**Kick-off: small camera quadcopter**

Beginners want a cheap flying camera that they can use in a living room and, on a still day, in the garden. We have nothing to sell them. Please design an ultralight camera quadcopter; the handset and charger are separate projects.

**Targets**
- Volume: 50,000 a year.
- Size: within 200 x 200 x 50 mm, ready to fly. Mass: 90 g at most.
- Supply: one 3.7 V lithium cell, 16 W in hover, 0.11 h (6.6 minutes) of hover per charge.
- Lift: at least 1.5 times its weight on a fresh cell.
- Video: 720p, live to a phone and on to a microSD card (15 x 11 x 1 mm). Lens angle at least 90 degrees.
- Radio: 50 m in the open, in the 2.4 GHz band, to EN 300 328.
- Air temperature: 5 to 35 °C.

**Use**
- Brushing a flat wall must not stop the blades. Whatever protects them comes off by hand for flying outdoors.
- Owners will pick the craft up by any part that sticks out, and they will drop it. It should survive a 1 m fall on to a wooden floor; blades and their protection may be spares.
- The pilot must see at dusk which end is the front.
- The cell and the card are changed without tools. The cell is charged outside the craft, and there should be no loose leads to plug in.

**Cost**
Factory cost of the craft with its cell: 15 US dollars at most.

**Who makes it**
We are a toy electronics firm with a tool room, plastics moulding, printing and assembly lines. Regular suppliers do stamping, die casting, turning, thermoforming, rubber and foam conversion, composite plate, circuit boards, motors and cells.

---

## What the air and the floor ask

I open with a budget of 70 g. The pieces add up to more: mouldings 32, motors 23, pack with its socket 15, boards, camera and lamps 9, in all about 79 g. I use 79 g for every load.

- Hover: 79 / 4 = 20 g of lift per rotor.
- Climb: 1.5 x 20 = 30 g per rotor.
- Fall from 1 m: 0.079 x 9.81 x 1 = 0.78 J.
- Picked up by one corner: 0.78 N.

## Four rotors inside 200 mm

| Choice | Taken | Alternative | Why it loses |
| --- | --- | --- | --- |
| Drive | brushed coreless motor, propeller on its shaft | geared motor with an 85 mm propeller, which just fits with shafts 93 apart | ideal hover power falls by 18% (it goes with 1/diameter), but two gears, a shaft and two bushes per rotor add 20 pieces, against the 15 dollars |
| Motor | brushed, one transistor each | brushless | needs a three-phase controller per motor; cost again |
| Frame | two half shells with hollow arms | flat plate with a cover | needs separate motor holders and leaves the leads outside |
| Blade protection | four arcs of 101 degrees | four full rings | about 5 g more band, when hover power is already over its limit |
| Electronics | two boards, one above the other | one board | they total about 2,460 mm²; one level of the body has 2,100 at most |

The shafts stand at x ±44, y ±44.5. Propellers of 70 mm leave 18 mm between neighbours. Their tips pass over the body's shoulders, so the blades lie at z 32, more than 3 mm above the shell there.

The 14 g pack lies in the middle of the body. Moving it 10 mm would shift the craft's balance by 14 / 79 x 10 = 1.8 mm. Its centre is 3.2 mm behind the rotors' centre, to offset camera and nose.

## Motor against propeller

The motor is 8.5 x 20 with a 1 mm shaft. These are estimates, still to be tested:

| | Needed | Motor gives |
| --- | --- | --- |
| Hover, 15,000 rpm | 1.25 mN·m | 1.4 continuous |
| Full lift, 35 g at 20,000 rpm | 1.25 x (20 / 15)² = 2.2 mN·m | 2.1 peak |

Full lift comes out a shade above the motor's peak. The 30 g that the brief needs takes 1.25 x 1.5 = 1.9 mN·m, which the motor gives for short climbs. The motor's own two bushes carry the propeller.

A blocked motor would draw over 6 A. The controller holds each to 3 A and stops all four after 0.3 s of stall. The most the pack sees is 4 x 3 + 0.8 = 12.8 A, under its 14 A.

Each motor turns 1.7 W into heat in hover. Air enters a window in the pod's side and leaves through the foot and under the arm.

## One split line for everything

The shells part at z 14, the middle of the lamp barrels, so both halves of every barrel, arm and pod pull straight out of the mould. The upper shell grips the top 2.8 mm of each can at 8.41 mm. Three ribs in the lower shell hold the other end and stand 0.2 mm below it, so pressing on a propeller does not crush the leads.

The nose is a separate piece because its window faces forward, across the shells' direction of draw.

Six screws close the shells: one in each arm, 17 mm from the shaft, and two in front. All twelve screws in the craft are the same 1.4 x 5.

## Materials and processes

At 50,000 a year a steel mould costs little per craft. Printing is too slow, and thermoforming cannot make bosses and ribs.

| Piece | Material | Process | What it asks of the shape |
| --- | --- | --- | --- |
| Upper shell | heat-resistant ABS | moulded, two slides | 1 mm walls, draft, edges leaning 3.5 degrees where steel shuts on steel |
| Lower shell | heat-resistant ABS | moulded, no slides | the same, with no undercuts |
| Canopy, bezel, battery door, bay roof | ABS | moulded, no slides | as the lower shell |
| Nose | ABS | moulded, two slides | lugs with cross holes |
| Guards, propellers | PA6 | moulded | thin sections that bend before they snap |
| Lamp covers | PC, smoked | moulded, two slides | a waisted neck |
| Foot pads | rubber | die cut | flat |
| Battery buffer, camera pad, board tape | foam | die cut | flat |
| Boards | FR4 | placed and reflowed | 0.8 mm thick |

I take ABS over polystyrene because of the 1 m fall. The two shells hold the hot motor cans, so theirs is a heat-resistant grade. Plastic shells also let the aerials stay inside.

Motors, camera, pack, power socket, switch, LEDs and screws are bought.

## Keeping blades off the wall

Each guard is a band at 43.8 mm radius on two struts; its inner face clears the blade tip by 8 mm. The middle of the band stands at z 29 to 34, the height of the blades. Level with the struts it would end 6 mm below them, and stop a wall but not a finger. So the struts run out under the blades and climb beyond their tips. The guard's cap snaps over a spigot on the pod. A key fits only one of two slots, so it goes on one way round.

Lifted by the middle of a band, the two struts share 0.78 N x 36 mm = 28 N·mm. At the thinnest section, 1.35 x 2 mm, that is about 14 / 0.82 = 17 MPa. Lifted by an end, the near strut carries more and is twisted too; that stress is still to be worked out, and may ask for thicker struts.

## A pack without leads

The pack is 20 x 8.5 x 44 with a plug fixed in its front end. It slides in at the tail on two rails, into a socket that hangs from the flight board. The roof above leaves 0.85 mm, a tenth of the cell's thickness, for swelling. A hinged door clicks past a barb on a tongue cut in the belly, and foam on the door keeps the pack forward. The craft has no charging socket: the pack comes out for that.

The memory card goes in through a slot in the right side, with a notch for a fingertip.

## Leads in hollow arms

Motor leads of 0.8 mm loop under the can and run along one side of the arm's screw boss; lamp leads of 0.4 mm take the other. Two combs in each arm pinch them clear of the split. Motor and lamp plugs have different pitches, 1.2 and 0.8, so they cannot be swapped. The lamps are white in front and red behind.

## Assembly and service

1. Fit bezel, camera and pad into the nose; screw it to the upper shell.
2. Tape the video board to the deck, plug it in, screw on the canopy from below.
3. With the frame on its back, lay in the flight board, motors and lamps; press leads into the combs.
4. Screw down the bay roof; slide in a pack and try every motor and lamp while all is open.
5. Lay in the door, close the lower shell, drive six screws.
6. Add foot pads, guards and propellers. A dot marks the clockwise propellers and their arms.

Propellers pull off by hand, and then the guards, whose caps lie under them. Six screws part the shells.

## Check against the brief

| Target | Verdict |
| --- | --- |
| 200 x 200 x 50 | met: 179 x 181 x 43.6 over the guards |
| 90 g | met as drawn: about 79 g; whether the 11 g left cover a larger pack and stiffer, longer, deeper guards is still to be summed |
| 16 W in hover | missed: 4.8 A, at 14,700 rpm, lifts only 4 x 35 x (14.7 / 20)² = 76 g; 79 g takes about 5.1 A x 3.7 V = 19 W. I see no cheap cure, so I ask the buyer: may hover take 19 W or somewhat more, or is the geared drive worth its 20 pieces? A trial must show whether that drive stays under 16 W with the friction and weight of its gears |
| 0.11 h | missed: 0.55 Ah / 5.1 A = 0.108 h to an empty cell, 0.097 h with a tenth left. If direct drive stays, the pack must hold 0.11 x 5.1 / 0.9 = 0.62 Ah, plus what any added weight takes, and needs a larger bay |
| Lift 1.5 times weight, fresh cell | to be tested: 4 x 35 / 79 = 1.8 by estimate |
| Lens angle 90 degrees | met: 108 degrees |
| 720p to phone and card; 50 m; EN 300 328 | to be tested |
| 5 to 35 °C | to be tested: at 35 °C, 1.7 W / 0.033 W/K puts the can near 87 °C, too warm for a seat of plain ABS, so both shells are of a heat-resistant ABS, which costs more; at 5 °C the cell is weaker |
| Brushing a wall | to be tested: at least 9 mm clear, level and unloaded |
| Picked up by a guard; 1 m fall | to be tested |
| Guards off by hand | to be tested: about 16 N by estimate, and the propeller must be pulled off first |
| Front visible at dusk | to be tested: white and red lamps |
| Pack and card without tools, no loose leads | met in layout; the door latch's life is to be tested, as each press bends its tongue to about 35 MPa, near ABS's yield |
| 50,000 a year | not shown yet: moulding, die cutting and reflow suit it, but the hours for moulding (200,000 guards alone) and for assembly are still to be summed |
| 15 dollars | not costed, which must be done before release; direct drive, brushed motors, one screw size and mostly slide-free moulds serve it |

One danger I do not accept. The guards are soft: by estimate 1 to 2 N on an end brings it to the blade. And more than 38 degrees from its middle the band climbs above the blades, so a finger can pass under its ends. Under its middle, too, a finger that slants upward reaches the blades: their tips sweep 8 mm further in and only 2.5 mm above the band's lower edge. A test finger pushed in from the side, level and slanting upward, must show how stiff, how long and how deep to make the band; this adds weight. From above and below, and outdoors with the guards off, the blades stay within reach, so the manual warns owners to keep their hands away.

Weak spots that I accept:
- Blade tips pass about 44 degrees off the lens axis and show in the picture's upper corners.
- Climbs weaken as the cell runs down.

The model that follows has neither the stiffer, longer, deeper guards nor the larger pack yet. Its release waits for them, for the buyer's answer and for new sums of weight, lift, motor heat, power, time and cost.

design.py (build123d, millimetres) builds the pieces and their assembly, and ends with product, the parts list, where each made piece names the folder of its shop programs. Its other words: bodies: what moves as one, the first standing still; joins: how the copies of a body hold; joints: a tree, each at 0 in the pose drawn; after: joints that move first; holds_by: the pair that keeps a setting, or hand, or load; flexible: thin and springy; stops: copies that meet at the end of a range; cables: drawn only; order: each copy with the way it comes from, and how far; show: about six seconds of the product at work; limbs: a latch, tab or flap that bends as part of its piece; yearly: how many are made in a year; spec: the ratings, loads, sizes and flows of such a product; drives: what moves each axis; tools: tool points with their payload; balances: it walks, flies, swims or balances. Part 1 of 2:

FILE: design.py
"""Camera quadcopter: four direct-drive rotors on a moulded two-shell frame. The nose points to -y, the craft's left side is +x."""

import functools
import math

from build123d import *


# Mouldings
WALL = 1.0
DRAFT, RIB_DRAFT = 1.0, 0.7
SHUT_OFF = 3.5  # the lean of an opening's edges, where steel shuts on steel
CORNER_R, ROOT_R = 0.5, 0.4  # inside corners between walls, and at the roots of ribs and bosses
SPLIT = 14  # the two shells meet at the height of the lamp barrels
PLAY = 0.1
LEAD_IN = 0.3

# Rotors: place of the shaft, heading of arm and guard, of the lamp barrel and of the cooling window
ROTOR_X, ROTOR_Y = 44, 44.5
FRONT_ARM, REAR_ARM = -32.5, 40.5
FRONT_BARREL, REAR_BARREL = -100, 94
POD_WINDOW = 31
PODS = [  # front left, front right, rear right, rear left
    (ROTOR_X, -ROTOR_Y, FRONT_ARM, FRONT_BARREL, POD_WINDOW),
    (-ROTOR_X, -ROTOR_Y, 180 - FRONT_ARM, 180 - FRONT_BARREL, 180 - POD_WINDOW),
    (-ROTOR_X, ROTOR_Y, 180 - REAR_ARM, 180 - REAR_BARREL, 180 - POD_WINDOW),
    (ROTOR_X, ROTOR_Y, REAR_ARM, REAR_BARREL, POD_WINDOW),
]
BLADE_ANGLES = (48.5, 129.5, 47, 139)

# Body: y, half width, crown, belly
FRONT, TAIL = -37.5, 30
BELLY = 3
BODY = [(FRONT, 13.3, 27.2, 5.8), (-30, 15, 30.3, 4.6), (-20, 16.4, 32.3, 3.5), (-10, 17.2, 33.2, BELLY), (0, 17.2, 33.1, BELLY), (10, 16.4, 32.2, BELLY), (20, 15.1, 30.2, BELLY), (TAIL, 13.6, 26.2, BELLY)]
FULL_TOP, FULL_BELLY = 3.7, 4.5  # 2 is an ellipse, 6 nearly square
TAIL_R = 1.0
DECK = 22.5
SEAM = [(-37.5, 28.6), (-33.6, 25.8), (-30.3, DECK), (-11, DECK), (-5, 25.4), (10, 25.4), (20, 24.7), (TAIL + 2, DECK + 0.3)]  # the canopy's edge: y, z
WELL = [(15.9, -12), (15.4, -4), (14.9, 7), (13.2, 19), (10.4, 26.8)]  # side of the well in the deck: x, y

# The clip on each side: a bar level with the seam, a raised lug at each end, and a tab that climbs the seam's step
CLIP_Z, CLIP_BAR_X, CLIP_LUG_X, CLIP_LUG_TOP, CLIP_R = 21.6, 17.4, 17.7, 23.4, 0.4
CLIP_LUGS = [(-13.6, -10.8, 16.8), (-1.8, 0.7, 16.2)]  # from y, to y, inner face; the front one stands outside the canopy's edge
CLIP_TAB_X, CLIP_TAB_END = 17.2, -4.8

# Canopy
DISH = [(-24, 32.9), (-17, 31.9), (-8, 32), (2, 31.8), (13, 30.5), (22, 28.9), (29, 28)]  # floor of the dished top: y, z
DISH_R = 40
SCOOP = [(6.8, -33), (9.7, -20.5), (13.2, -20.3), (13.5, -31)]  # plan of the recess on each shoulder
SCOOP_FLOOR, SCOOP_NORMAL = (10.5, -21, 29), (0.49, -0.02, 0.87)
BLISTER_BACK, BLISTER_OUT, BLISTER_L, BLISTER_R, BLISTER_H = 2.3, 0.1, 5.1, 2.5, 0.65  # from the recess's rear wall
OUTLETS, OUTLET_W, OUTLET_PITCH, OUTLET_TOP = 3, 3.6, 5, 24.7  # the video board's air rises through the slot in the deck and leaves at the tail

# Arms: distance from the shaft, half width, top, bottom
ARM = [(3, 3.9, 18.2, 9.3), (42, 5.2, 22.1, 8.3)]
FULL_ARM = 3
ARM_BLEND, ROOT_BLEND, BARREL_BLEND = 1.2, 0.8, 0.5
COMBS, COMB_T, COMB_SLOT_Y, LEAD_Z = (11, 25), 0.9, 1.4, 16.1  # they pinch the leads clear of the split
MOTOR_LEAD_D, LAMP_LEAD_D, LEAD_PINCH = 0.8, 0.4, 0.05
ARM_VENT_AT, ARM_VENT_L, ARM_VENT_W = 11.2, 4.8, 3
MARK_D, MARK_H, ARM_MARK_AT, BLADE_MARK_AT = 2, 0.3, 27, 11  # a dot under the clockwise propellers and under their arms

# Pods
POD_D, POD_END_D, POD_TOP, POD_BOTTOM = 14.6, 14.2, 23, 5
FOOT_D, FOOT_END_D = 13, 12.8
PAD_D, PAD_T, FOOT_VENT = 11, 0.5, 5
POD_WINDOW_W, POD_WINDOW_Z = 4.8, (9.6, 20)  # the width is that at the split
NUB, NUB_W, NUB_OUT, NUB_UP, NUB_DOWN = -50, 4.2, 0.7, 1.7, 2  # on the rear pods: heading, width, height off the pod, reach from the split
SPIGOT_D, SPIGOT_TOP, AIR_SLOT_W, KEY_W = 11.5, 26.4, 2, 2.6
# Two fingers of the spigot, free of the motor, snap over beads in the guard's cap: 4 N each, so about 9 N on and 16 N off
FINGER_R, FINGER_T, FINGER_W, FINGER_ROOT, FINGER_GAP = 4.5, 0.95, 3.4, 21.5, 1
HEAD_W, HEAD_Z, HEAD_BACK = 2, 25.65, 40  # the head's crest, and the angle of its back
BARB, BARB_W, BARB_LEAD, BARB_PRELOAD = 0.25, 3, 20, 0.04  # the beads are shallow enough to strip from the core
HUB_HOLE = 6
BARREL_W, BARREL_H, BARREL_FACE = 8.6, 14, 12.7

# Motor: coreless 8.5 x 20
MOTOR_D, MOTOR_L, MOTOR_NOSE, MOTOR_TOP = 8.5, 20, 3, 25.4
SHAFT_D, SHAFT_OUT = 1, 5
MOTOR_GRIP, MOTOR_SEAT, MOTOR_RIBS = 0.09, 2.8, 3

# Lamp cover and LED
COVER_T = 1.1
NECK_W, NECK_H, NECK_L = 5, 9, 1.2
COLLAR_W, COLLAR_H = 6.2, 10.6
LED_D, LED_L, LED_RIM_D, LED_RIM_T, LED_LEGS, LED_PITCH = 3, 3.2, 3.8, 0.8, 1.0, 2.5

# Guard: angle from its middle, underside and top of the band, whose middle stands at the blades' height
GUARD_R, BAND_T = 43.8, 1.45
BAND = [(0, 29.2, 34), (8, 29.3, 34), (16, 29.4, 34), (23, 29.7, 34), (29, 30.1, 34.1), (34, 30.7, 34.5), (38.5, 31.7, 35.4), (42, 33.3, 36.8), (45, 35.5, 39), (47.3, 37.9, 41.4), (49.5, 40.2, 42.3)]
BALL_D, BALL_ANGLE, BALL_Z = 4.3, 50.6, 41.4
STRUT_ANGLE = 22.5
STRUT = [(6.4, 2.6, 23.2, 26.3), (8, 1.35, 23.2, 25.2), (30, 1.35, 23.2, 25.5), (36, 1.4, 23.1, 26), (41.8, 1.45, 29.2, 32.5), (GUARD_R, 2.6, 30.3, 33.7)]  # radius, width, underside, top
CROWNING = 0.1  # of the sides of band and struts, for draft
CAP_TOP, CAP_PLAY = 27.5, 0.04

# Propeller: radius, chord in plan, pitch angle, thickness
BLADE = [(1, 3.7, 17, 1.2), (6, 6.6, 16, 1.1), (11, 8.2, 15, 1.0), (16, 8.6, 14, 1.0), (21, 8.2, 13, 1.0), (26, 7.2, 12, 1.0), (31, 5.7, 12, 0.95), (35.2, 3.9, 12, 0.95)]
TIP_R = 3.2
BLADE_Z, BLADE_EDGE, CAMBER = 32.3, 0.3, 0.02  # the edges keep a land
HUB_D, STEM_D, HUB_BOTTOM, HUB_TOP, HUB_CROWN, HUB_EYE, HUB_BORE = 4.7, 4.2, 26.6, 35.6, 2.8, 1.3, 0.95  # the bore's size is across six crush flats

# Nose: y, half width, top, bottom, fullness above
NOSE = [(FRONT + 0.3, 13.35, 27.3, 5.75, FULL_TOP), (-39.3, 12.8, 26.1, 6.5, 3.8), (-41, 12.1, 24.8, 7.4, 4), (-42.3, 11.4, 23.7, 8.3, 4.3), (-43, 10.8, 22.9, 8.9, 4.6)]
NOSE_TIP = NOSE[-1][0]
WINDOW_W, WINDOW_H, WINDOW_R, WINDOW_Z = 18.6, 11.6, 3, 15.7
LUG_X, LUG_W, LUG_Z, LUG_T, LUG_SCREW_Y, LUG_END = 10.85, 3, 15.4, 2, -34.5, -32.8  # two screws clamp the nose's lugs to the upper shell

# Camera and bezel
LENS_Z, LENS_D, GLASS_D = 15.3, 5.4, 2.8
CAMERA_W, CAMERA_BASE, CAMERA_L = 8, 2.7, 5.4
BEZEL_SET, BEZEL_LAP = 0.3, 0.5
RECESS_W, RECESS_H, RECESS_DEPTH = 12, 10, 1.2
FLUTE_X, FLUTE_Z, FLUTE_W = 6.6, 19.6, 2.4
CONE_D, CONE_END_D = 8.6, 7
RIBBON_W, RIBBON_Z = 7.5, 10  # the ribbon leaves the module's lower edge and turns aft at this height
CAMERA_PAD_H, CAMERA_PAD_T, CAMERA_SEAT = 5, 1.5, FRONT + WALL  # foam, squeezed to 1.1, presses camera and bezel into the nose

# Screws: self-tapping 1.4
SCREW_D, SCREW_HEAD_D, SCREW_HEAD_H = 1.4, 2.7, 1.15
SHELL_SCREW_L = 5
PILOT_D, CLEAR_D, BOSS_D, SOCKET_D = 1.1, 1.6, 3, 3.2
BOSS_END = 12.8  # the upper shell's bosses reach into sockets of the lower shell
SCREW_SEAT = BOSS_END - WALL
ARM_SCREW = 17
FRONT_SCREWS = [(8.5, -31), (-8.5, -31)]
CANOPY_SCREWS, CANOPY_SOCKET_H = [(4, -28.4), (0, 23.2)], 1.2  # the front one stands beside the camera's ribbon
NOSE_SCREWS = [(LUG_X, LUG_SCREW_Y), (-LUG_X, LUG_SCREW_Y)]
BOARD_SCREWS = [(0, -11.5), (0, 10)]

# Battery, bay and door
CELL_W, CELL_L, CELL_T, CELL_Z, CELL_CAP = 20, 44, 8.5, 5.25, 4
TAB_L, TAB_W, TAB_T = 17, 6, 0.2  # pull tab; unfolded, it stands 12 out of the tail
BAY_PLAY, BAY_WALL_Y, BAY_WALL_TOP = 0.5, (-15, 15), 11
RAIL_X, STOP_NOTCH_W = 6.6, 8.5
ROOF_Z, ROOF_T, ROOF_W, ROOF_END, CUP_D = 14.6, 1.1, 20.8, 24.5, 5  # the cell may swell by 10% under it
BUFFER_W, BUFFER_H, BUFFER_T, BUFFER_FITTED, BUFFER_Z, FOAM_R = 10, 5, 3, 2.1, 9, 1  # on the door: it keeps the pack on its front stop
VENTS, VENT_L, VENT_W, VENT_PITCH, VENT_Y = 7, 8, 1.4, 4, -2
HINGE_Y, HINGE_Z, PIN_D, PIN_L = 27.5, 15.6, 1.8, 1.4
DOOR_W, DOOR_T, DOOR_R, DOOR_PLAY, DOOR_OPEN, SILL = 21.6, 1.2, 4.2, 0.2, 115, 4.25
# The latch is a tongue of the belly, whose square barb stands behind the shut door; 5 N on its tip frees it, and about 13 N on the door clicks it shut
LATCH_W, LATCH_ROOT, LATCH_END, LATCH_SLIT, LATCH_TOP, LATCH_RAMP, LATCH_OPEN = 9, 21, 32.5, 1, 5.2, 30, 9
PLUG_W, PLUG_T, PLUG_L, PLUG_IN, PLUG_Z, PLUG_PITCH = 6.4, 4.4, 3.6, 3.5, 9, 2  # two poles at 2.0 pitch
CONTACT_D, SLEEVE_D, CONTACT_Z = 1, 1.5, 2
SOCKET_L, SOCKET_W, SOCKET_FUNNEL, POWER_HOLE, POWER_PITCH = 6, 7.6, 0.7, 1.4, 3.8
CELL_END, CELL_MIDDLE = HINGE_Y - BUFFER_FITTED - TAB_T, CELL_Z + CELL_T / 2
BAY_FRONT = CELL_END - CELL_L
PLUG_Y = BAY_FRONT - PLUG_L
POWER_Y = PLUG_Y - SOCKET_L / 2

# Boards: half of each outline, x and y
BOARD_T = 0.8
FLIGHT_OUTLINE, FLIGHT_Z, BOARD_HOLE = [(4.6, -28.6), (6.4, -22.6), (13.6, -22.6), (14.3, -17), (14.3, 11), (13.3, 20.4)], 17.6, 1.6
BOARD_POSTS, POST_D = [(0, -17.5), (0, 15.2)], 2
BOARD_RESTS = [(8.6, -19.2), (9.6, 17)]  # behind the motor sockets
VIDEO_OUTLINE, TAPE_T, TAPE_W, TAPE_L = [(12, -22.5), (13.8, -17), (14.6, 4), (12.5, 20.4)], 0.5, 20, 34
VIDEO_Z = DECK + TAPE_T
DECK_SLOT_X, DECK_SLOT_Y, DECK_SLOT_L, DECK_SLOT_W = 2, -24.6, 21, 2.4
SWITCH_X, SWITCH_Y, SWITCH_L, SWITCH_W, SWITCH_H, SWITCH_PITCH, SWITCH_HOLE = -12.5, 3, 8.5, 3.7, 3.5, 2.5, 0.9
LEVER_L, LEVER_W, LEVER_T, LEVER_TRAVEL = 4, 2, 1.5, 2
MOTOR_SOCKETS = [(10.8, -19.2, -90), (-10.8, -19.2, -90), (-10.1, 17, 90), (10.1, 17, 90)]  # x, y and the way that the leads leave
LAMP_SOCKETS = [(5.3, -19.8, -90), (-5.3, -19.8, -90), (-4.6, 17.6, 90), (4.6, 17.6, 90)]
LINK_SOCKETS = [(10.4, -4.6, 0), (9.6, -11.3, -90)]  # on the flight board, on the video board
SOCKET_PITCH, SOCKET_MOUTH, SOCKET_HIGH = 1.2, 2.4, 1  # Molex Pico-EZmate, for the motors and the link
LAMP_PITCH = 0.8  # JST SUR, for the lamps
AERIAL_HOLE, AERIAL_SOCKET = (-12.6, -8.2), (-7.4, -0.8, VIDEO_Z + 3.9)  # the socket is on top of the Wi-Fi module
RIBBON_SOCKET = (-2, -17.4)
CARD_X, CARD_Y, CARD_TURN = -14.5, 12.9, -7.3  # the end of the locked microSD card, 11 x 1; a push lets it spring out by 4
CARD_SLOT_W, CARD_SLOT_H, CARD_NOTCH_W, CARD_NOTCH_H = 12, 1.8, 7.5, 4.4

ON_FLOOR = (Align.CENTER, Align.CENTER, Align.MIN)
HANGING = (Align.CENTER, Align.CENTER, Align.MAX)
SLOPE = math.tan(math.radians(DRAFT))


def polar(radius, angle):
    return radius * math.cos(math.radians(angle)), radius * math.sin(math.radians(angle))


def at_pods(heading):
    """The four pods' places, with +X along the arm (outward), the barrel or the window."""
    column = {"arm": 2, "barrel": 3, "window": 4}[heading]
    return [Location((pod[0], pod[1], 0), (0, 0, pod[column])) for pod in PODS]


def lamp_side(pod):
    """1 if the barrel lies on the arm's +y side."""
    return 1 if (pod[3] - pod[2]) % 360 < 180 else -1


def arch_edge(half, high, full, lean=SLOPE):
    """Half a superellipse from (half, 0) over (0, high) to (-half, 0), leaning in for draft."""
    points = []
    for k in range(13):
        turn = math.pi * k / 12
        c, s = math.cos(turn), math.sin(turn)
        reach = (abs(c) ** full + abs(s) ** full) ** (-1 / full)
        points.append(Vector((half - lean * abs(high) * s * reach) * c * reach, high * s * reach))
    pace = 2 * math.tan(math.pi / 24)
    ways = [Vector(-lean * abs(high), way * high) * pace for way in (1, -1)]
    return Edge.make_spline(points, ways, parameters=list(range(13)), scale=False)


def arch(along, at, half, high, full, tilt=0):
    """A section of a half shell, standing on the split across the axis "x" or "y"; a tilt gives an end face its draft."""
    curve = arch_edge(half, high, full)
    face = Face(Wire([curve, Edge.make_line(curve @ 1, curve @ 0)]))
    lean = tilt * math.copysign(SLOPE, high)
    if along == "x":
        return Plane((at, 0, SPLIT), x_dir=(0, 1, 0), z_dir=(1, 0, -lean)) * face
    return Plane((0, at, SPLIT), x_dir=(1, 0, 0), z_dir=(0, -1, lean)) * face


def lens_section(plane, width, low, high):
    """An upright bar's section with slightly crowned sides."""
    edge, middle = width / 2 - CROWNING, (low + high) / 2
    with BuildSketch(plane) as section:
        with BuildLine():
            ThreePointArc((edge, low), (width / 2, middle), (edge, high))
            Line((edge, high), (-edge, high))
            ThreePointArc((-edge, high), (-width / 2, middle), (-edge, low))
            Line((-edge, low), (edge, low))
        make_face()
    return section.sketch.face()


def turned(*profile):
    """A solid of revolution about z from corners (radius, z)."""
    with BuildPart() as solid:
        with BuildSketch(Plane.XZ):
            with BuildLine():
                Polyline(*profile, close=True)
            make_face()
        revolve(axis=Axis.Z)
    return solid.part


def rib(x, y, length, width, root, tip, draft=RIB_DRAFT):
    """A drafted block that is length x width at its tip and grows toward its root."""
    grow = 2 * abs(tip - root) * math.tan(math.radians(draft))
    with BuildPart() as block:
        with BuildSketch(Plane.XY.offset(root)):
            with Locations((x, y)):
                Rectangle(length + grow, width + grow)
        with BuildSketch(Plane.XY.offset(tip)):
            with Locations((x, y)):
                Rectangle(length, width)
        loft(ruled=True)
    return block.part


def ring_piece(width, root, tip, *profile, draft=RIB_DRAFT):
    """What a drafted block along +x, that wide at its tip, takes out of a turned ring."""
    with BuildPart() as piece:
        add(turned(*profile).rotate(Axis.Z, 180))
        add(rib(POD_D / 2, 0, POD_D - 1, width, root, tip, draft), mode=Mode.INTERSECT)
    return piece.part


def post(diameter, root, tip, draft=RIB_DRAFT):
    """A drafted boss or core pin of that diameter at its tip."""
    return turned((0, root), (diameter / 2 + abs(tip - root) * math.tan(math.radians(draft)), root), (diameter / 2, tip), (0, tip))


def pilot(mouth, floor):
    """A drafted pilot hole for a self-tapping screw, with its lead-in."""
    way = math.copysign(1, floor - mouth)
    return turned((0, mouth - way), (PILOT_D / 2 + 0.2, mouth - way), (PILOT_D / 2 + 0.2, mouth), (PILOT_D / 2 + 0.03, mouth + way * LEAD_IN), (PILOT_D / 2 - 0.03, floor), (0, floor))


def off_split(edge):
    return abs((edge @ 0.5).Z - SPLIT) > 0.5


def rooted(room, features, radius=ROOT_R):
    """A room less the walls, ribs or bosses that stand in it, with their roots rounded."""
    with BuildPart() as rest:
        add(room)
        add(features, mode=Mode.SUBTRACT)
        fillet(rest.edges(Select.NEW).filter_by(off_split), radius)
    return rest.part


@functools.cache
def body(side, wall=0):
    """The body above (1) or below (-1) the split; with a wall, the room inside it."""
    column, full = (2, FULL_TOP) if side > 0 else (3, FULL_BELLY)
    sections = []
    for k, row in enumerate(BODY):
        before, after = BODY[max(k - 1, 0)], BODY[min(k + 1, len(BODY) - 1)]
        flare, rise = ((after[i] - before[i]) / (after[0] - before[0]) for i in (1, column))
        end = (k == 0) - (k == len(BODY) - 1)
        half = row[1] + end * wall * flare - wall * math.hypot(1, flare)
        high = row[column] + end * wall * rise - side * wall * math.hypot(1, rise) - SPLIT
        sections.append(arch("y", row[0] + end * wall, half, high, full, tilt=end))
    with BuildPart() as solid:
        loft(sections)
        front, *_, tail = [face.edges().sort_by(SortBy.LENGTH)[-1] for face in solid.faces().sort_by(Axis.Y)]
        if not wall:
            fillet(tail, TAIL_R)
        elif side < 0:
            fillet(front, CORNER_R)
    return solid.part


def arm(side, wall=0):
    """Half an arm along -x from its motor shaft; with a wall, its wire channel."""
    with BuildPart() as solid:
        loft([arch("x", -at, half - wall, (top if side > 0 else bottom) - SPLIT - side * wall, FULL_ARM) for at, half, top, bottom in ARM], ruled=True)
    return solid.part


@functools.cache
def barrel(side, wall=0):
    """Half a lamp barrel along +x from the motor shaft; with a wall, the room inside it."""
    half, high = BARREL_W / 2 - wall, side * (BARREL_H / 2 - wall)
    with BuildPart() as solid:
        loft([arch("x", 2, half, high, 2), arch("x", BARREL_FACE - COVER_T - 0.05 - wall, half, high, 2, tilt=-1)], ruled=True)
    return solid.part


@functools.cache
def limb(side):
    """The outside of half an arm with its pod: the top carries the guard's spigot, the bottom the foot."""
    with BuildPart() as solid:
        if side > 0:
            add(turned((0, SPLIT), (POD_D / 2, SPLIT), (POD_END_D / 2, POD_TOP - 0.15), (POD_END_D / 2 - 0.15, POD_TOP), (SPIGOT_D / 2, POD_TOP), (SPIGOT_D / 2, SPIGOT_TOP - 2 * LEAD_IN), (SPIGOT_D / 2 - LEAD_IN, SPIGOT_TOP), (0, SPIGOT_TOP)))
        else:
            add(turned((0, SPLIT), (POD_D / 2, SPLIT), (POD_END_D / 2, POD_BOTTOM + 0.3), (POD_END_D / 2 - 0.3, POD_BOTTOM), (FOOT_D / 2, POD_BOTTOM), (FOOT_END_D / 2, PAD_T + 0.3), (FOOT_END_D / 2 - 0.3, PAD_T), (0, PAD_T)))
        add(arm(side))
        fillet(solid.edges(Select.NEW).filter_by(off_split), ARM_BLEND)
    return solid.part


def nub(side):
    """Flat on top, and running out into the pod below the split."""
    inner, outer = POD_D / 2 - WALL / 2, POD_D / 2 + NUB_OUT
    end = SPLIT + NUB_UP if side > 0 else SPLIT - NUB_DOWN
    crown = [(outer - 0.05, end - LEAD_IN), (outer - LEAD_IN, end)] if side > 0 else [(outer - 0.1, SPLIT - 0.6)]
    return ring_piece(NUB_W, SPLIT - side * 3, SPLIT + side * 3, (inner, SPLIT), (outer, SPLIT), *crown, (inner, end))


def half_frame(side):
    """The outside of the body, arms, pods and barrels on one side of the split."""
    with BuildPart() as solid:
        add(body(side))
        for heading, piece, blend in (("arm", limb(side), ROOT_BLEND), ("barrel", barrel(side), BARREL_BLEND)):
            with Locations(*at_pods(heading)):
                add(piece)
            fillet(solid.edges(Select.NEW).filter_by(off_split), blend)
        with Locations(Location((ROTOR_X, ROTOR_Y, 0), (0, 0, NUB)), Location((-ROTOR_X, ROTOR_Y, 0), (0, 0, 180 - NUB))):
            add(nub(side))
    return solid.part


def over_seam(drop=0, flat=False, reach=0):
    """All that lies above the canopy's seam; flat: above the deck and its front ramp."""
    line = SEAM[:3] if flat else SEAM
    corners = [(y - drop * 0.45, z - drop) for y, z in [(FRONT - 1 - reach, SEAM[0][1]), *line, (TAIL + 3 + reach, line[-1][1])]]
    with BuildPart() as solid:
        with BuildSketch(Plane.YZ):
            with BuildLine():
                Polyline(*corners, (corners[-1][0], 45 + reach), (corners[0][0], 45 + reach), close=True)
            make_face()
        extrude(amount=BODY[4][1] + 3 + reach, both=True)
    return solid.part


@functools.cache
def upper_limb_room(side):
    """Motor seat, and wire channel with its screw boss and two combs; side: that of the lamp's leads."""
    inner, seat, roof = POD_D / 2 - WALL, (MOTOR_D - MOTOR_GRIP) / 2, POD_TOP - WALL
    with BuildPart() as combs:
        for at in COMBS:
            add(rib(-at, 0, COMB_T, POD_D, DECK, SPLIT + 0.5))
            for way, lead_d in ((side, LAMP_LEAD_D), (-side, MOTOR_LEAD_D)):
                half = lead_d - LEAD_PINCH
                with BuildSketch(Plane.YZ.offset(-at)):
                    with BuildLine():
                        Polyline(*[(way * COMB_SLOT_Y + y, z) for y, z in mirrored([(half + LEAD_IN, SPLIT + 0.4), (half + 0.02, SPLIT + 1.1), (half, LEAD_Z + 0.6)])], close=True)
                    make_face()
                extrude(amount=COMB_T, both=True, mode=Mode.SUBTRACT)
    with BuildPart() as room:
        add(turned((0, SPLIT), (inner, SPLIT), (inner - 0.15, roof), (seat + 0.4, roof), (seat, MOTOR_TOP - MOTOR_SEAT), (seat, MOTOR_TOP), (0, MOTOR_TOP)))
        fillet(room.edges().filter_by(GeomType.CIRCLE).filter_by_position(Axis.Z, roof, roof).sort_by(SortBy.RADIUS)[-1], CORNER_R)
        with PolarLocations(0, 2, 90):  # the ledges that the fingers stand on
            add(ring_piece(FINGER_W + 2 * FINGER_GAP + WALL, POD_TOP + 1, FINGER_ROOT - 2, (seat + 0.2, FINGER_ROOT - WALL), (inner, FINGER_ROOT - WALL), (inner, POD_TOP), (seat + 0.15, POD_TOP)), mode=Mode.SUBTRACT)
        add(rooted(arm(1, WALL), [combs.part, Pos(-ARM_SCREW, 0) * post(BOSS_D, DECK + 4, BOSS_END)]))
    return room.part


def head_back(radius):
    """The height of the sloping back of a finger's head."""
    return HEAD_Z - (SPIGOT_D / 2 - radius) / math.tan(math.radians(HEAD_BACK))


def spigot_openings():
    """Two air slots, of which the wide one clocks the guard, and the window under each finger's head."""
    inner, outer, below, above = HUB_HOLE / 2 - 0.6, SPIGOT_D / 2 + 0.05, FINGER_ROOT - WALL - 0.5, SPIGOT_TOP + 0.5
    face, moat = FINGER_R + FINGER_T, POD_D / 2 - WALL - 0.2
    with BuildPart() as tools:
        add(post(HUB_HOLE - PLAY, MOTOR_TOP - 1, above, SHUT_OFF))
        for way, width in ((-1, KEY_W + 2 * PLAY), (1, AIR_SLOT_W)):
            add(rib(way * (inner + outer) / 2, 0, outer - inner, width, POD_TOP - WALL - 0.5, above, SHUT_OFF))
        with PolarLocations(0, 2, 90):
            add(ring_piece(HEAD_W + PLAY, below - 1, above, (face, below), (moat + 0.05, below), (outer, HEAD_Z), (SPIGOT_D / 2, HEAD_Z), (face + 0.04, head_back(face + 0.04)), draft=SHUT_OFF))
    return tools.part


def finger_moats():
    """The room all round each finger, which leaves only its head standing out."""
    inner, face, moat, above = HUB_HOLE / 2 - 0.4, FINGER_R + FINGER_T, POD_D / 2 - WALL - 0.2, SPIGOT_TOP + 0.5
    with BuildPart() as slot:
        add(ring_piece(FINGER_W + 2 * FINGER_GAP - PLAY, above + 1, FINGER_ROOT - 1, (inner + 0.25, FINGER_ROOT), (moat, FINGER_ROOT), (moat + 0.06, above), (inner - 0.1, above), draft=SHUT_OFF))
        add(ring_piece(FINGER_W - PLAY, FINGER_ROOT - 1, above + 1, (FINGER_R - 0.03, FINGER_ROOT), (face + 0.03, FINGER_ROOT), (face - 0.03, above), (FINGER_R + 0.03, above)), mode=Mode.SUBTRACT)
        add(rib(face + 0.7, 0, 2, HEAD_W - 2 * PLAY, FINGER_ROOT - 1, above + 1, SHUT_OFF), mode=Mode.SUBTRACT)
    with BuildPart() as tools:
        for place in at_pods("arm"):
            with Locations(place):
                with PolarLocations(0, 2, 90):
                    add(slot.part)
    return tools.part


def lower_limb_room():
    """Wire channel, screw bulkhead, a funnel for the motor's leads, and the crush ribs with their ledges at its lower end."""
    inner, foot, seat, ledge = POD_D / 2 - WALL, FOOT_D / 2 - WALL, (MOTOR_D - MOTOR_GRIP) / 2, MOTOR_TOP - MOTOR_L - 2 * PLAY
    with BuildPart() as room:
        add(turned((0, SPLIT), (inner, SPLIT), (inner - 0.15, POD_BOTTOM + 2 * WALL), (foot, POD_BOTTOM + WALL / 2), (foot - 0.1, PAD_T + WALL), (0, PAD_T + WALL)))
        fillet(room.edges().filter_by(GeomType.CIRCLE).sort_by(Axis.Z)[0], CORNER_R)
        with PolarLocations(0, MOTOR_RIBS):
            add(rib(POD_D / 2 - 2, 0, 4, WALL, PAD_T, POD_WINDOW_Z[0] - 0.2), mode=Mode.SUBTRACT)
        add(turned((0, SPLIT), (seat + 0.8, SPLIT), (seat + 0.7, ledge + MOTOR_SEAT + 1.6), (seat, ledge + MOTOR_SEAT), (seat, ledge), (0, ledge)))
        add(rooted(arm(-1, WALL), rib(-ARM_SCREW, 0, SOCKET_D + 2 * WALL, POD_D, BELLY, SPLIT), CORNER_R))
    return room.part


def bay_walls():
    """They guide the battery from a flared mouth to its socket."""
    x, (front, back) = CELL_W / 2 + BAY_PLAY, BAY_WALL_Y
    with BuildPart() as walls:
        with BuildSketch(Plane.XY.offset(BAY_WALL_TOP)):
            with BuildLine():
                Polyline((x, front), (x + WALL, front), (x + WALL, back - 2), (x + WALL + BAY_PLAY, back), (x + BAY_PLAY, back), (x, back - 2), close=True)
            make_face()
        extrude(amount=BAY_WALL_TOP - BELLY, dir=(0, 0, -1), taper=-RIB_DRAFT)
        mirror(about=Plane.YZ)
    return walls.part


def bay_stop():
    """The battery's front stop with two buttresses, before the notch for the plug."""
    face, end = BAY_FRONT - PLAY, CELL_W / 2 - WALL
    back, toe = face - WALL, face - WALL - 2.6
    with BuildPart() as stop:
        with BuildSketch(Plane.XY.offset(SPLIT - 1)):
            with BuildLine():
                Polyline(*mirrored([(RAIL_X - WALL / 2, back), (RAIL_X - WALL / 2, toe), (RAIL_X + WALL / 2, toe), (RAIL_X + WALL / 2, back), (end, back), (end, face)]), close=True)
            make_face()
        extrude(amount=SPLIT - 1 - BELLY, dir=(0, 0, -1), taper=-RIB_DRAFT)
    return stop.part


def shell_screws():
    return [(x - polar(ARM_SCREW, heading)[0], y - polar(ARM_SCREW, heading)[1]) for x, y, heading, *_ in PODS] + FRONT_SCREWS


def mirrored(half):
    return [*half, *[(-x, y) for x, y in reversed(half)]]


def lamp_neck(side):
    """Half the mouth of a barrel, which traps the neck of the lamp cover; the steel that forms it ends in a leaning face."""
    with BuildPart() as mouth:
        with BuildSketch(Plane.YZ.offset(BARREL_FACE - 3)):
            with Locations((0, SPLIT)):
                Ellipse(NECK_W / 2 + PLAY, NECK_H / 2 + PLAY)
        extrude(amount=2.5)
        add(rib(BARREL_FACE - 2, 0, 2.2, 2 * NECK_W, SPLIT - side, SPLIT + side * (NECK_H / 2 + 0.5), SHUT_OFF), mode=Mode.INTERSECT)
    return mouth.part


def shared_openings(side):
    """Notches that both shells have at the split: the lamp mouths, and the windows that let the rotors' wash at the motors."""
    with BuildPart() as tools:
        with Locations(*at_pods("barrel")):
            add(lamp_neck(side))
        with Locations(*at_pods("window")):
            end = POD_WINDOW_Z[side > 0]
            add(rib(POD_D / 2 - 0.7, 0, 1.6, POD_WINDOW_W - 2 * abs(end - SPLIT) * math.tan(math.radians(SHUT_OFF)), SPLIT - side, end, SHUT_OFF))
    return tools.part


def board_posts():
    """Under the deck: the flight board's screw bosses and rests, and the posts that locate it and the bay's roof, and back the roof."""
    seat, tip = FLIGHT_Z + BOARD_T, ROOF_Z + ROOF_T
    with BuildPart() as posts:
        with Locations(*BOARD_SCREWS):
            add(post(BOSS_D + 0.4, DECK, seat))
        with Locations(*BOARD_POSTS):
            add(turned((0, DECK), (POST_D / 2 + 0.6, DECK), (POST_D / 2 + 0.55, seat), (POST_D / 2, seat), (POST_D / 2 - 0.05, tip + LEAD_IN), (POST_D / 2 - 0.2, tip), (0, tip)))
        with Locations(*mirrored(BOARD_RESTS)):
            add(post(1.5 * WALL, DECK, seat))
    return posts.part


def clip_bars():
    """The bar of each clip, and its tab, which the seam trims."""
    front, back, root = CLIP_LUGS[0][0] + CLIP_R, CLIP_LUGS[1][1] - CLIP_R, CLIP_LUGS[1][2] - WALL / 4
    with BuildPart() as clip:
        with Locations((root, front, CLIP_Z)):
            Box(CLIP_BAR_X - root, back - front, DECK - CLIP_Z, align=Align.MIN)
        with BuildSketch(Plane.XY.offset(DECK)):
            with Locations((root, SEAM[3][0])):
                Rectangle(CLIP_TAB_X - root, CLIP_TAB_END - SEAM[3][0], align=Align.MIN)
        extrude(amount=SEAM[4][1] - DECK + WALL, taper=DRAFT)
        mirror(about=Plane.YZ)
    return clip.part


def clip_lugs():
    with BuildPart() as lugs:
        for front, back, inner in CLIP_LUGS:
            with BuildSketch(Plane.XY.offset(CLIP_Z)):
                with Locations((inner, front)):
                    RectangleRounded(CLIP_LUG_X - inner, back - front, CLIP_R, align=Align.MIN)
            extrude(amount=CLIP_LUG_TOP - CLIP_Z, taper=DRAFT)
        mirror(about=Plane.YZ)
    return lugs.part


@functools.cache
def upper_shell_closed():
    """The upper shell before its openings."""
    roof = DECK - WALL
    with BuildPart() as room:
        add(rooted(rooted(body(1, WALL), over_seam(WALL, flat=True), CORNER_R), board_posts()))
        with Locations(*at_pods("barrel")):
            add(barrel(1, WALL))
        for place, pod in zip(at_pods("arm"), PODS):
            with Locations(place):
                add(upper_limb_room(lamp_side(pod)))
        with Locations(*FRONT_SCREWS):
            add(post(BOSS_D, DECK + 4, BOSS_END), mode=Mode.SUBTRACT)
        for way in (1, -1):
            add(rib(way * (DOOR_W / 2 + DOOR_PLAY + 2), HINGE_Y, 4, PIN_D + 2 * PLAY + 2 * WALL + 0.6, DECK, SPLIT), mode=Mode.SUBTRACT)  # hinge block
            add(rib(way * (LUG_X + WALL), LUG_SCREW_Y - WALL / 2, BOSS_D + 2 * WALL, BOSS_D + WALL, DECK + 5, LUG_Z + LUG_T), mode=Mode.SUBTRACT)  # boss for the nose
        add(rib(0, CAMERA_SEAT, CAMERA_W + 3 * WALL, 2 * WALL, DECK + 5, SPLIT), mode=Mode.SUBTRACT)  # wall behind the camera's pad
    with BuildPart() as well:
        with BuildSketch(Plane.XY.offset(DECK)):
            with BuildLine():
                Polyline(*mirrored(WELL), close=True)
            make_face()
        extrude(amount=5, taper=-DRAFT)
        fillet(well.faces().sort_by(Axis.Z)[0].edges().filter_by(Axis.X, reverse=True), CORNER_R)
    with BuildPart() as shell:
        add(half_frame(1))
        add(clip_bars())
        add(over_seam(), mode=Mode.SUBTRACT)
        add(clip_lugs())
        add(well.part, mode=Mode.SUBTRACT)
        add(room.part, mode=Mode.SUBTRACT)
        with Locations(*shell_screws()):
            add(post(BOSS_D - 0.1, SPLIT + 0.5, BOSS_END))
            add(pilot(BOSS_END, SCREW_SEAT + SHELL_SCREW_L + 0.7), mode=Mode.SUBTRACT)
        with Locations(*NOSE_SCREWS):
            add(pilot(LUG_Z + LUG_T, LUG_Z + SHELL_SCREW_L + 0.7), mode=Mode.SUBTRACT)
        with Locations(*CANOPY_SCREWS):  # sockets that locate the canopy's bosses
            add(turned((BOSS_D / 2, DECK - 0.1), (BOSS_D / 2 + WALL, DECK - 0.1), (BOSS_D / 2 + WALL - PLAY, DECK + CANOPY_SOCKET_H), (BOSS_D / 2 + LEAD_IN, DECK + CANOPY_SOCKET_H), (BOSS_D / 2 + 0.02, DECK + CANOPY_SOCKET_H - LEAD_IN)))
        for x in (7, -7):  # ribs that locate the video board
            add(rib(x, VIDEO_OUTLINE[-1][1] + WALL / 2 + 0.2, 3, WALL, roof + 0.5, VIDEO_Z + BOARD_T))
        add(card_slot(), mode=Mode.SUBTRACT)
    return shell.part


def card_slot():
    """With a notch in which a fingertip pushes the card."""
    with BuildPart() as slot:
        floor, low = VIDEO_Z + BOARD_T, DECK + LEAD_IN
        with BuildSketch(Plane((CARD_X, CARD_Y, 0), x_dir=(*polar(1, CARD_TURN + 90), 0), z_dir=(*polar(1, CARD_TURN), 0))):
            with BuildLine():
                Polyline(*mirrored([(CARD_NOTCH_W / 2, low), (CARD_SLOT_W / 2, floor), (CARD_SLOT_W / 2, floor + CARD_SLOT_H), (CARD_NOTCH_W / 2, low + CARD_NOTCH_H)]), close=True)
            make_face()
        extrude(amount=2.5, both=True)
    return slot.part


def upper_openings():
    """What is open in the upper shell."""
    lever_top, swing = FLIGHT_Z - SWITCH_W / 2 + LEVER_T / 2, math.radians(DOOR_OPEN)
    lintel = HINGE_Z + (DOOR_T - (TAIL - HINGE_Y) * math.cos(swing)) / math.sin(swing)  # it stops the open door
    camera_top = LENS_Z + CAMERA_W / 2 + 0.5
    with BuildPart() as tools:
        add(rib(0, CAMERA_SEAT - WALL, CAMERA_W + WALL / 2, 2 * WALL - PLAY, SPLIT - 1, camera_top, SHUT_OFF))
        add(rib(0, CAMERA_SEAT - 2 * WALL, 2 * CAMERA_W, 4 * WALL - PLAY, SPLIT - 1, camera_top), mode=Mode.INTERSECT)  # the pad's seat stays upright
        add(shared_openings(1))
        with Locations(*at_pods("arm")):
            add(spigot_openings())
        for x, _ in NOSE_SCREWS:
            add(rib(x, FRONT + WALL / 2, LUG_W + PLAY, 2 * WALL, SPLIT - 1, LUG_Z + LUG_T, SHUT_OFF))
        add(rib(DECK_SLOT_X, DECK_SLOT_Y, DECK_SLOT_L, DECK_SLOT_W, DECK - 2, DECK + 0.5))
        add(rib(-BODY[4][1] + 0.5, SWITCH_Y, 3, LEVER_W + LEVER_TRAVEL + 1, SPLIT - 1, lever_top + 0.4, SHUT_OFF))
        add(rib(0, TAIL - 0.5, DOOR_W + 2 * DOOR_PLAY, 2.5, SPLIT - 1, lintel, SHUT_OFF))
        add(rib(0, HINGE_Y, DOOR_W + 2 * PIN_L + 2 * DOOR_PLAY, PIN_D + 2 * PLAY, SPLIT - 1, HINGE_Z + PIN_D / 2 + PLAY))
        with Locations(*BOARD_SCREWS):
            add(pilot(FLIGHT_Z + BOARD_T, DECK + 0.5))
        with Locations(*CANOPY_SCREWS):
            add(post(CLEAR_D, DECK - 2, DECK + 0.5))
    return tools.part


def make_upper_shell():
    with BuildPart() as shell:
        add(upper_shell_closed())
        add(finger_moats(), mode=Mode.SUBTRACT)
        add(upper_openings(), mode=Mode.SUBTRACT)
    return shell.part


def latch_tip():
    """The barb, its ramp and the ledge for a fingernail."""
    catch, ledge = HINGE_Y + DOOR_T + 0.02, BELLY + WALL + PLAY
    crest = catch + 0.4
    with BuildPart() as tip:
        with BuildSketch(Plane.YZ):
            with BuildLine():
                toe = crest + (LATCH_TOP - ledge) / math.tan(math.radians(LATCH_RAMP))
                Polyline((catch, BELLY + PLAY), (LATCH_END, BELLY + PLAY), (LATCH_END, ledge), (toe, ledge), (crest, LATCH_TOP), (catch, LATCH_TOP), close=True)
            make_face()
        extrude(amount=LATCH_W / 2, both=True)
    return tip.part


@functools.cache
def lower_shell_closed():
    """The lower shell before its openings."""
    bosses = [Pos(x, y) * post(SOCKET_D + 2 * WALL, BELLY, SPLIT) for x, y in FRONT_SCREWS]
    front, back = BAY_FRONT + 1.2, HINGE_Y - 0.25  # of the rails under the battery; their ends stop the door just past the barb
    rails = [rib(way * RAIL_X, (front + back) / 2, WALL, back - front, BELLY, CELL_Z) for way in (1, -1)]
    with BuildPart() as room:
        add(rooted(rooted(body(-1, WALL), bosses, CORNER_R), [bay_stop(), bay_walls(), *rails]))
        add(rib(0, BAY_FRONT - WALL / 2, STOP_NOTCH_W, 2 * WALL, SPLIT, PLUG_Z - 0.4))  # what is left under the notch bars the plug of an upturned pack
        with Locations(*at_pods("barrel")):
            add(barrel(-1, WALL))
        with Locations(*at_pods("arm")):
            add(lower_limb_room())
        for way in (1, -1):
            add(rib(way * (DOOR_W / 2 + DOOR_PLAY + 2.1), HINGE_Y + 0.5, 4, 2.4, BELLY, SPLIT), mode=Mode.SUBTRACT)  # ledge under the door's pin
    with BuildPart() as shell:
        add(half_frame(-1))
        add(room.part, mode=Mode.SUBTRACT)
        with Locations(*shell_screws()):
            add(turned((0, BOSS_END), (BOSS_D / 2 + 0.05, BOSS_END), (SOCKET_D / 2, SPLIT - LEAD_IN), (SOCKET_D / 2 + 0.2, SPLIT), (0, SPLIT)), mode=Mode.SUBTRACT)
            add(post(SOCKET_D, BELLY - 1, SCREW_SEAT), mode=Mode.SUBTRACT)
        for way in (1, -1):  # they close the slots under the door's pins
            add(rib(way * (DOOR_W / 2 + DOOR_PLAY + PIN_L / 2 + 0.05), HINGE_Y + 0.05, PIN_L - 0.3, PIN_D - 0.3, SPLIT, HINGE_Z - PIN_D / 2 - PLAY))
        add(latch_tip())
        (near, _, _, low), (far, _, _, lowest) = ARM
        keel = low + (lowest - low) * (ARM_MARK_AT - near) / (far - near)
        with Locations(*[place * Location((-ARM_MARK_AT, 0, 0)) for place in at_pods("arm")[1::2]]):
            add(post(MARK_D, keel + WALL / 2, keel - MARK_H))
    return shell.part


def door_outline(width, low, radius, draft=0):
    """The door or its opening as seen from behind, about the hinge; low: the height of its lower edge."""
    with BuildSketch(Plane.XZ) as outline:
        with Locations((0, low - HINGE_Z)):
            height = HINGE_Z - low + 2
            Trapezoid(width + 2 * (height - radius) * math.tan(math.radians(draft)), height, 90 - draft, rotation=180, align=(Align.CENTER, Align.MAX))
        fillet(outline.vertices().group_by(Axis.Y)[0], radius)
    return outline.sketch


def lower_openings():
    """What is open in the lower shell."""
    with BuildPart() as doorway:
        with Locations((0, LATCH_END + 0.5, HINGE_Z)):
            add(extrude(door_outline(DOOR_W + 2 * DOOR_PLAY, SILL, DOOR_R + DOOR_PLAY, SHUT_OFF), LATCH_END - HINGE_Y - 0.4, dir=(0, -1, 0), mode=Mode.PRIVATE))
        with Locations((0, LATCH_END + 0.5, BELLY + WALL / 2)):
            Box(LATCH_W + LATCH_SLIT, LATCH_END + 0.5 - HINGE_Y - DOOR_T - PLAY, WALL, align=(Align.CENTER, Align.MAX, Align.MIN))
        for way in (1, -1):
            with Locations((way * (LATCH_W + LATCH_SLIT) / 2, LATCH_ROOT, BELLY - 0.5)):
                Box(LATCH_SLIT, LATCH_END + 0.5 - LATCH_ROOT, 2 * WALL, align=(Align.CENTER, Align.MIN, Align.MIN))
        add(latch_tip(), mode=Mode.SUBTRACT)
    with BuildPart() as tools:
        add(shared_openings(-1))
        add(rib(0, FRONT + WALL / 2, RIBBON_W, 2 * WALL, SPLIT + 1, RIBBON_Z - 0.8, SHUT_OFF))
        with Locations(*at_pods("arm")):  # the motor's cooling air leaves in the lee of the foot and of the arm
            add(post(FOOT_VENT, PAD_T + WALL + 0.5, 0))
        with BuildSketch(Plane.XY.offset(ARM[0][3] - 1)):
            with Locations(*[place * Location((-ARM_VENT_AT, 0, 0)) for place in at_pods("arm")]):
                SlotOverall(ARM_VENT_L, ARM_VENT_W)
        extrude(amount=3, taper=-SHUT_OFF)
        with Locations(*shell_screws()):
            add(post(CLEAR_D, BOSS_END + 0.5, SCREW_SEAT - 0.5))
        with BuildSketch(Plane.XY.offset(BELLY - 0.5)):
            with Locations((0, VENT_Y)):
                with GridLocations(0, VENT_PITCH, 1, VENTS):
                    SlotOverall(VENT_L, VENT_W)
        extrude(amount=WALL + 1.3)
        add(doorway.part)
    return tools.part


def make_lower_shell():
    with BuildPart() as shell:
        add(lower_shell_closed())
        add(lower_openings(), mode=Mode.SUBTRACT)
    return shell.part


def dish(drop=0):
    """The shallow hollow along the canopy's top."""
    with BuildPart() as tool:
        sections = []
        for y, z in DISH:
            with BuildSketch(Plane.XZ.offset(-y), mode=Mode.PRIVATE) as section:
                with BuildLine():
                    floor = RadiusArc((-14, z - drop + 14**2 / 2 / DISH_R), (14, z - drop + 14**2 / 2 / DISH_R), -DISH_R)
                    Polyline(floor @ 1, (14, 40), (-14, 40), floor @ 0)
                make_face()
            sections.append(section.sketch.face())
        loft(sections)
    return tool.part


def scoop_floor(drop=0):
    """The recess's floor, from its rear wall; +x points forward."""
    normal = Vector(SCOOP_NORMAL).normalized()
    return Plane(Vector(SCOOP_FLOOR) - normal * drop, x_dir=normal.cross(Vector(-1, 0, 0)), z_dir=normal)


def scoops(grow=0):
    """The recess on each shoulder; grown by a wall it shapes the inside."""
    with BuildPart() as tool:
        with BuildSketch(Plane.XY.offset(DECK + 2)):
            with BuildLine():
                Polyline(*SCOOP[::-1], close=True)
            make_face()
            fillet(vertices().sort_by(Axis.Y)[-2:], CORNER_R)
            if grow:
                offset(amount=grow)
        extrude(amount=10, dir=(0, 0, 1), taper=-2 * DRAFT)
        split(bisect_by=scoop_floor(grow), keep=Keep.TOP)
        mirror(about=Plane.YZ)
    return tool.part


def blisters():
    """The dummy intake that lies along each recess."""
    middle = scoop_floor(BLISTER_R - BLISTER_H)
    middle = middle.shift_origin(middle.origin + middle.y_dir * BLISTER_OUT)
    with BuildPart() as solid:
        with BuildSketch(middle):
            with BuildLine():
                back = CenterArc((BLISTER_BACK, 0), BLISTER_R, 90, 90)
                Polyline(back @ 1, (BLISTER_BACK + BLISTER_L + 0.3, 0), (BLISTER_BACK + BLISTER_L, BLISTER_R), back @ 0)
            make_face()
        revolve(axis=Axis(middle.origin, middle.x_dir))
        split(bisect_by=scoop_floor(WALL / 2), keep=Keep.TOP)
        mirror(about=Plane.YZ)
    return solid.part


@functools.cache
def canopy_closed():
    """The canopy before its openings."""
    with BuildPart() as room:
        add(body(1, WALL))
        add(dish(WALL), mode=Mode.SUBTRACT)
        add(scoops(WALL), mode=Mode.SUBTRACT)
        with Locations(*CANOPY_SCREWS):
            add(post(BOSS_D, 35, DECK - 1), mode=Mode.SUBTRACT)
    with BuildPart() as canopy:
        add(body(1))
        add(dish(), mode=Mode.SUBTRACT)
        add(scoops(), mode=Mode.SUBTRACT)
        add(blisters())
        add(over_seam(), mode=Mode.INTERSECT)
        add(room.part, mode=Mode.SUBTRACT)
        with Locations(*CANOPY_SCREWS):
            add(post(BOSS_D - 0.1, DECK + 3.5, DECK))
            add(pilot(DECK, DECK - WALL + SHELL_SCREW_L + 0.7), mode=Mode.SUBTRACT)
    return canopy.part


def canopy_openings():
    """The card slot, and the outlets for the video board's air."""
    with BuildPart() as tools:
        add(card_slot())
        with GridLocations(OUTLET_PITCH, 0, OUTLETS, 1):
            add(rib(0, TAIL - 0.7, OUTLET_W, 2.4, DECK, OUTLET_TOP))
    return tools.part


def make_canopy():
    with BuildPart() as canopy:
        add(canopy_closed())
        add(canopy_openings(), mode=Mode.SUBTRACT)
    return canopy.part


def facing(y, z=0):
    """A plane across the craft that looks forward."""
    return Plane((0, y, z), x_dir=(1, 0, 0), z_dir=(0, -1, 0))


def nose_section(y, half, top, bottom, full):
    return facing(y, SPLIT) * Face(Wire([arch_edge(half, top - SPLIT, full), arch_edge(half, bottom - SPLIT, FULL_BELLY)]))


def nose_window():
    with BuildPart() as window:
        with BuildSketch(facing(NOSE_TIP + WALL + 0.5, WINDOW_Z)):
            RectangleRounded(WINDOW_W, WINDOW_H, WINDOW_R)
        extrude(amount=WALL + 1)
    return window.part


def behind_front(reach=40):
    """All that lies behind the upper shell's front wall, which leans back from the split, and behind the lower shell's front edge."""
    with BuildPart() as solid:
        with BuildSketch(Plane.YZ):
            with BuildLine():
                Polyline((FRONT, SPLIT), (FRONT + reach * SLOPE, SPLIT + reach), (0, SPLIT + reach), (0, SPLIT - reach), (FRONT, SPLIT - reach), close=True)
            make_face()
        extrude(amount=reach, both=True)
    return solid.part

@functools.cache
def nose_closed():
    """The nose before its window. Its rim seats on the upper shell's front wall."""
    ledge = NOSE_TIP + WALL
    inside = [NOSE[0], NOSE[1], (ledge, 11.4, 23.7, 8.1, 4.2)]
    with BuildPart() as room:
        loft([nose_section(y, half - 1.1 * WALL, top - 1.2 * WALL, bottom + 1.1 * WALL, full) for y, half, top, bottom, full in inside])
        with BuildSketch(facing(FRONT, LUG_Z + LUG_T / 2)):  # the lugs' roots
            with GridLocations(2 * LUG_X, 0, 2, 1):
                Rectangle(LUG_W, LUG_T)
        extrude(amount=FRONT - NOSE_TIP, taper=-0.55, mode=Mode.SUBTRACT)
    with BuildPart() as lugs:
        with BuildSketch(Plane.XY.offset(LUG_Z)):
            with Locations((LUG_X, LUG_END)):
                Rectangle(LUG_W, LUG_END - FRONT, align=(Align.CENTER, Align.MAX))
            chamfer(vertices().group_by(Axis.Y)[-1], LEAD_IN)
            with Locations(NOSE_SCREWS[0]):
                Circle(CLEAR_D / 2, mode=Mode.SUBTRACT)
        extrude(amount=LUG_T)
        mirror(about=Plane.YZ)
    with BuildPart() as nose:
        loft([nose_section(*row) for row in NOSE])
        add(room.part, mode=Mode.SUBTRACT)
        add(behind_front(), mode=Mode.SUBTRACT)
        add(lugs.part)
    return nose.part


def make_nose():
    with BuildPart() as nose:
        add(nose_closed())
        add(nose_window(), mode=Mode.SUBTRACT)
    return nose.part


def make_bezel():
    """The sculpted face round the lens, with the camera's pocket behind it."""
    face, ledge, back = NOSE_TIP + BEZEL_SET, NOSE_TIP + WALL, FRONT - PLAY - CAMERA_BASE
    floor = face + RECESS_DEPTH
    with BuildPart() as bezel:
        with BuildSketch(facing(ledge, WINDOW_Z)):
            RectangleRounded(WINDOW_W, WINDOW_H, WINDOW_R)
        extrude(amount=ledge - face, taper=8)  # it centres itself in the window, without play
        with BuildSketch(facing(ledge, WINDOW_Z)):  # flange
            RectangleRounded(WINDOW_W + 2 * BEZEL_LAP, WINDOW_H + 2 * BEZEL_LAP, WINDOW_R + 1.2)
        extrude(amount=ledge - back, taper=DRAFT)
        with BuildSketch(facing(ledge, LUG_Z + LUG_T / 2)):  # the nose's lugs pass here
            with GridLocations(2 * LUG_X, 0, 2, 1):
                Rectangle(LUG_W + 3 * PLAY, LUG_T + 3 * PLAY)
        extrude(amount=ledge - back, mode=Mode.SUBTRACT)
        with BuildSketch(facing(face, LENS_Z + 0.3)):
            Ellipse(RECESS_W / 2, RECESS_H / 2)
        with BuildSketch(facing(floor, LENS_Z)):
            Ellipse(CONE_D / 2 + 0.6, CONE_D / 2 + 0.1)
        loft(ruled=True, mode=Mode.SUBTRACT)
        with BuildSketch(facing(face)):  # the recess opens toward the upper corners
            with BuildLine():
                Polyline((FLUTE_W, LENS_Z), (FLUTE_X + 1.2, FLUTE_Z + 0.2), (FLUTE_X, FLUTE_Z + 1.3), (0, FLUTE_Z + 1.3))
                mirror(about=Plane.YZ)
                Line((-FLUTE_W, LENS_Z), (FLUTE_W, LENS_Z))
            make_face()
        extrude(amount=-RECESS_DEPTH * 0.7, taper=30, mode=Mode.SUBTRACT)
        with Locations(facing(floor + 0.2, LENS_Z)):
            Cone(CONE_D / 2 + 0.1, CONE_END_D / 2, floor + 0.2 - NOSE_TIP, align=ON_FLOOR)
            with GridLocations(RECESS_W - 2.6, 0, 2, 1):
                Box(2.6, 1.4, RECESS_DEPTH - 0.2, align=ON_FLOOR)
        with BuildSketch(facing(back, LENS_Z)):
            Rectangle(CAMERA_W + 2.4 * WALL, CAMERA_W + 2.4 * WALL)
            Rectangle(CAMERA_W + 1.5 * PLAY, CAMERA_W + 1.5 * PLAY, mode=Mode.SUBTRACT)
        extrude(amount=-(CAMERA_BASE - 0.2))
        with Locations((0, FRONT, LENS_Z - CAMERA_W / 2)):  # the ribbon's way out of the pocket
            Box(RIBBON_W, 2.4 * WALL, 4 * WALL, mode=Mode.SUBTRACT)
        with Locations(facing(back, LENS_Z)):
            Cylinder(LENS_D / 2 + PLAY, CAMERA_L, align=ON_FLOOR, mode=Mode.SUBTRACT)
    return bezel.part


def make_camera():
    """Fixed-focus 2 MP module; the back is on z = 0 and the lens looks along +z."""
    with BuildPart() as camera:
        Box(CAMERA_W, CAMERA_W, CAMERA_BASE, align=ON_FLOOR)
        chamfer(camera.edges().group_by(Axis.Z)[-1], LEAD_IN)
        add(turned((0, CAMERA_BASE), (LENS_D / 2, CAMERA_BASE), (LENS_D / 2, CAMERA_L - 0.2), (LENS_D / 2 - 0.2, CAMERA_L), (LENS_D / 2 - 0.6, CAMERA_L), (GLASS_D / 2, CAMERA_L - 0.5), (GLASS_D / 2, CAMERA_L - 1), (0, CAMERA_L - 1)))
    return camera.part


def make_camera_lens():
    with BuildPart() as glass:
        with BuildSketch(Plane.XZ):
            with BuildLine():
                Polyline((0, CAMERA_L - 0.2), (0, CAMERA_L - 1), (GLASS_D / 2, CAMERA_L - 1), (GLASS_D / 2, CAMERA_L - 0.6))
                TangentArc((0, CAMERA_L - 0.2), (GLASS_D / 2, CAMERA_L - 0.6), tangent=(1, 0))
            make_face()
        revolve(axis=Axis.Z)
    return glass.part


def make_battery_door():
    """Hangs from its pins, which lie on the x axis."""
    with BuildPart() as door:
        extrude(door_outline(DOOR_W, SILL + DOOR_PLAY, DOOR_R), DOOR_T, dir=(0, 1, 0))
        split(bisect_by=Plane.XY, keep=Keep.BOTTOM)
        Cylinder(DOOR_T, DOOR_W, rotation=(0, 90, 0))
        split(bisect_by=facing(0), keep=Keep.BOTTOM)
        with BuildSketch(Plane.XY):
            with BuildLine():
                end = DOOR_W / 2 + PIN_L
                Polyline((-end, 0), (-end, PIN_D / 2 - LEAD_IN), (-end + LEAD_IN, PIN_D / 2), (end - LEAD_IN, PIN_D / 2), (end, PIN_D / 2 - LEAD_IN), (end, 0), close=True)
            make_face()
        revolve(axis=Axis.X)
        with BuildSketch(facing(DOOR_T, CELL_MIDDLE - HINGE_Z)):  # ledge for a fingernail
            SlotOverall(DOOR_W / 2, DOOR_T)
        extrude(amount=-WALL)
    return door.part


def make_bay_roof():
    """A flat ceiling between the cell and the flight board, with the board's screws sunk in it. Its frame braces the power socket."""
    top, seat, frame = ROOF_Z + ROOF_T, FLIGHT_Z - ROOF_T, SOCKET_W / 2 + 1.8
    with BuildPart() as roof:
        with BuildSketch(Plane.XY.offset(ROOF_Z)):
            with BuildLine():
                Polyline(*mirrored([(frame, PLUG_Y - SOCKET_L - 1.8), (frame, PLUG_Y), (ROOF_W / 2, BAY_FRONT), (ROOF_W / 2, ROOF_END)]), close=True)
            make_face()
        extrude(amount=ROOF_T, dir=(0, 0, 1))
        chamfer(roof.faces().sort_by(Axis.Y)[-1].edges().sort_by(Axis.Z)[0], LEAD_IN)
        with Locations((0, POWER_Y, ROOF_Z)):
            Box(SOCKET_W + 2 * PLAY, SOCKET_L + 2 * PLAY, ROOF_T, align=ON_FLOOR, mode=Mode.SUBTRACT)
        with Locations(*BOARD_POSTS):
            add(turned((POST_D / 2, top), (POST_D / 2 + ROOF_T + PLAY, top), (POST_D / 2 + ROOF_T, top + WALL), (POST_D / 2 + LEAD_IN, top + WALL), (POST_D / 2 + 0.02, top + WALL - LEAD_IN)))
        with Locations(*BOARD_SCREWS):
            add(post(CUP_D, top, FLIGHT_Z))
            add(turned((0, ROOF_Z), (SOCKET_D / 2 + LEAD_IN, ROOF_Z), (SOCKET_D / 2, ROOF_Z + LEAD_IN), (SOCKET_D / 2 - 0.05, seat), (CLEAR_D / 2, seat), (CLEAR_D / 2, FLIGHT_Z), (0, FLIGHT_Z)), mode=Mode.SUBTRACT)
    return roof.part


def band_sections():
    rows = [(-angle, low, high) for angle, low, high in BAND[:0:-1]] + BAND
    return [lens_section(Plane((*polar(GUARD_R, angle), 0), x_dir=(*polar(1, angle), 0), z_dir=(*polar(1, angle - 90), 0)), BAND_T, low, high) for angle, low, high in rows]
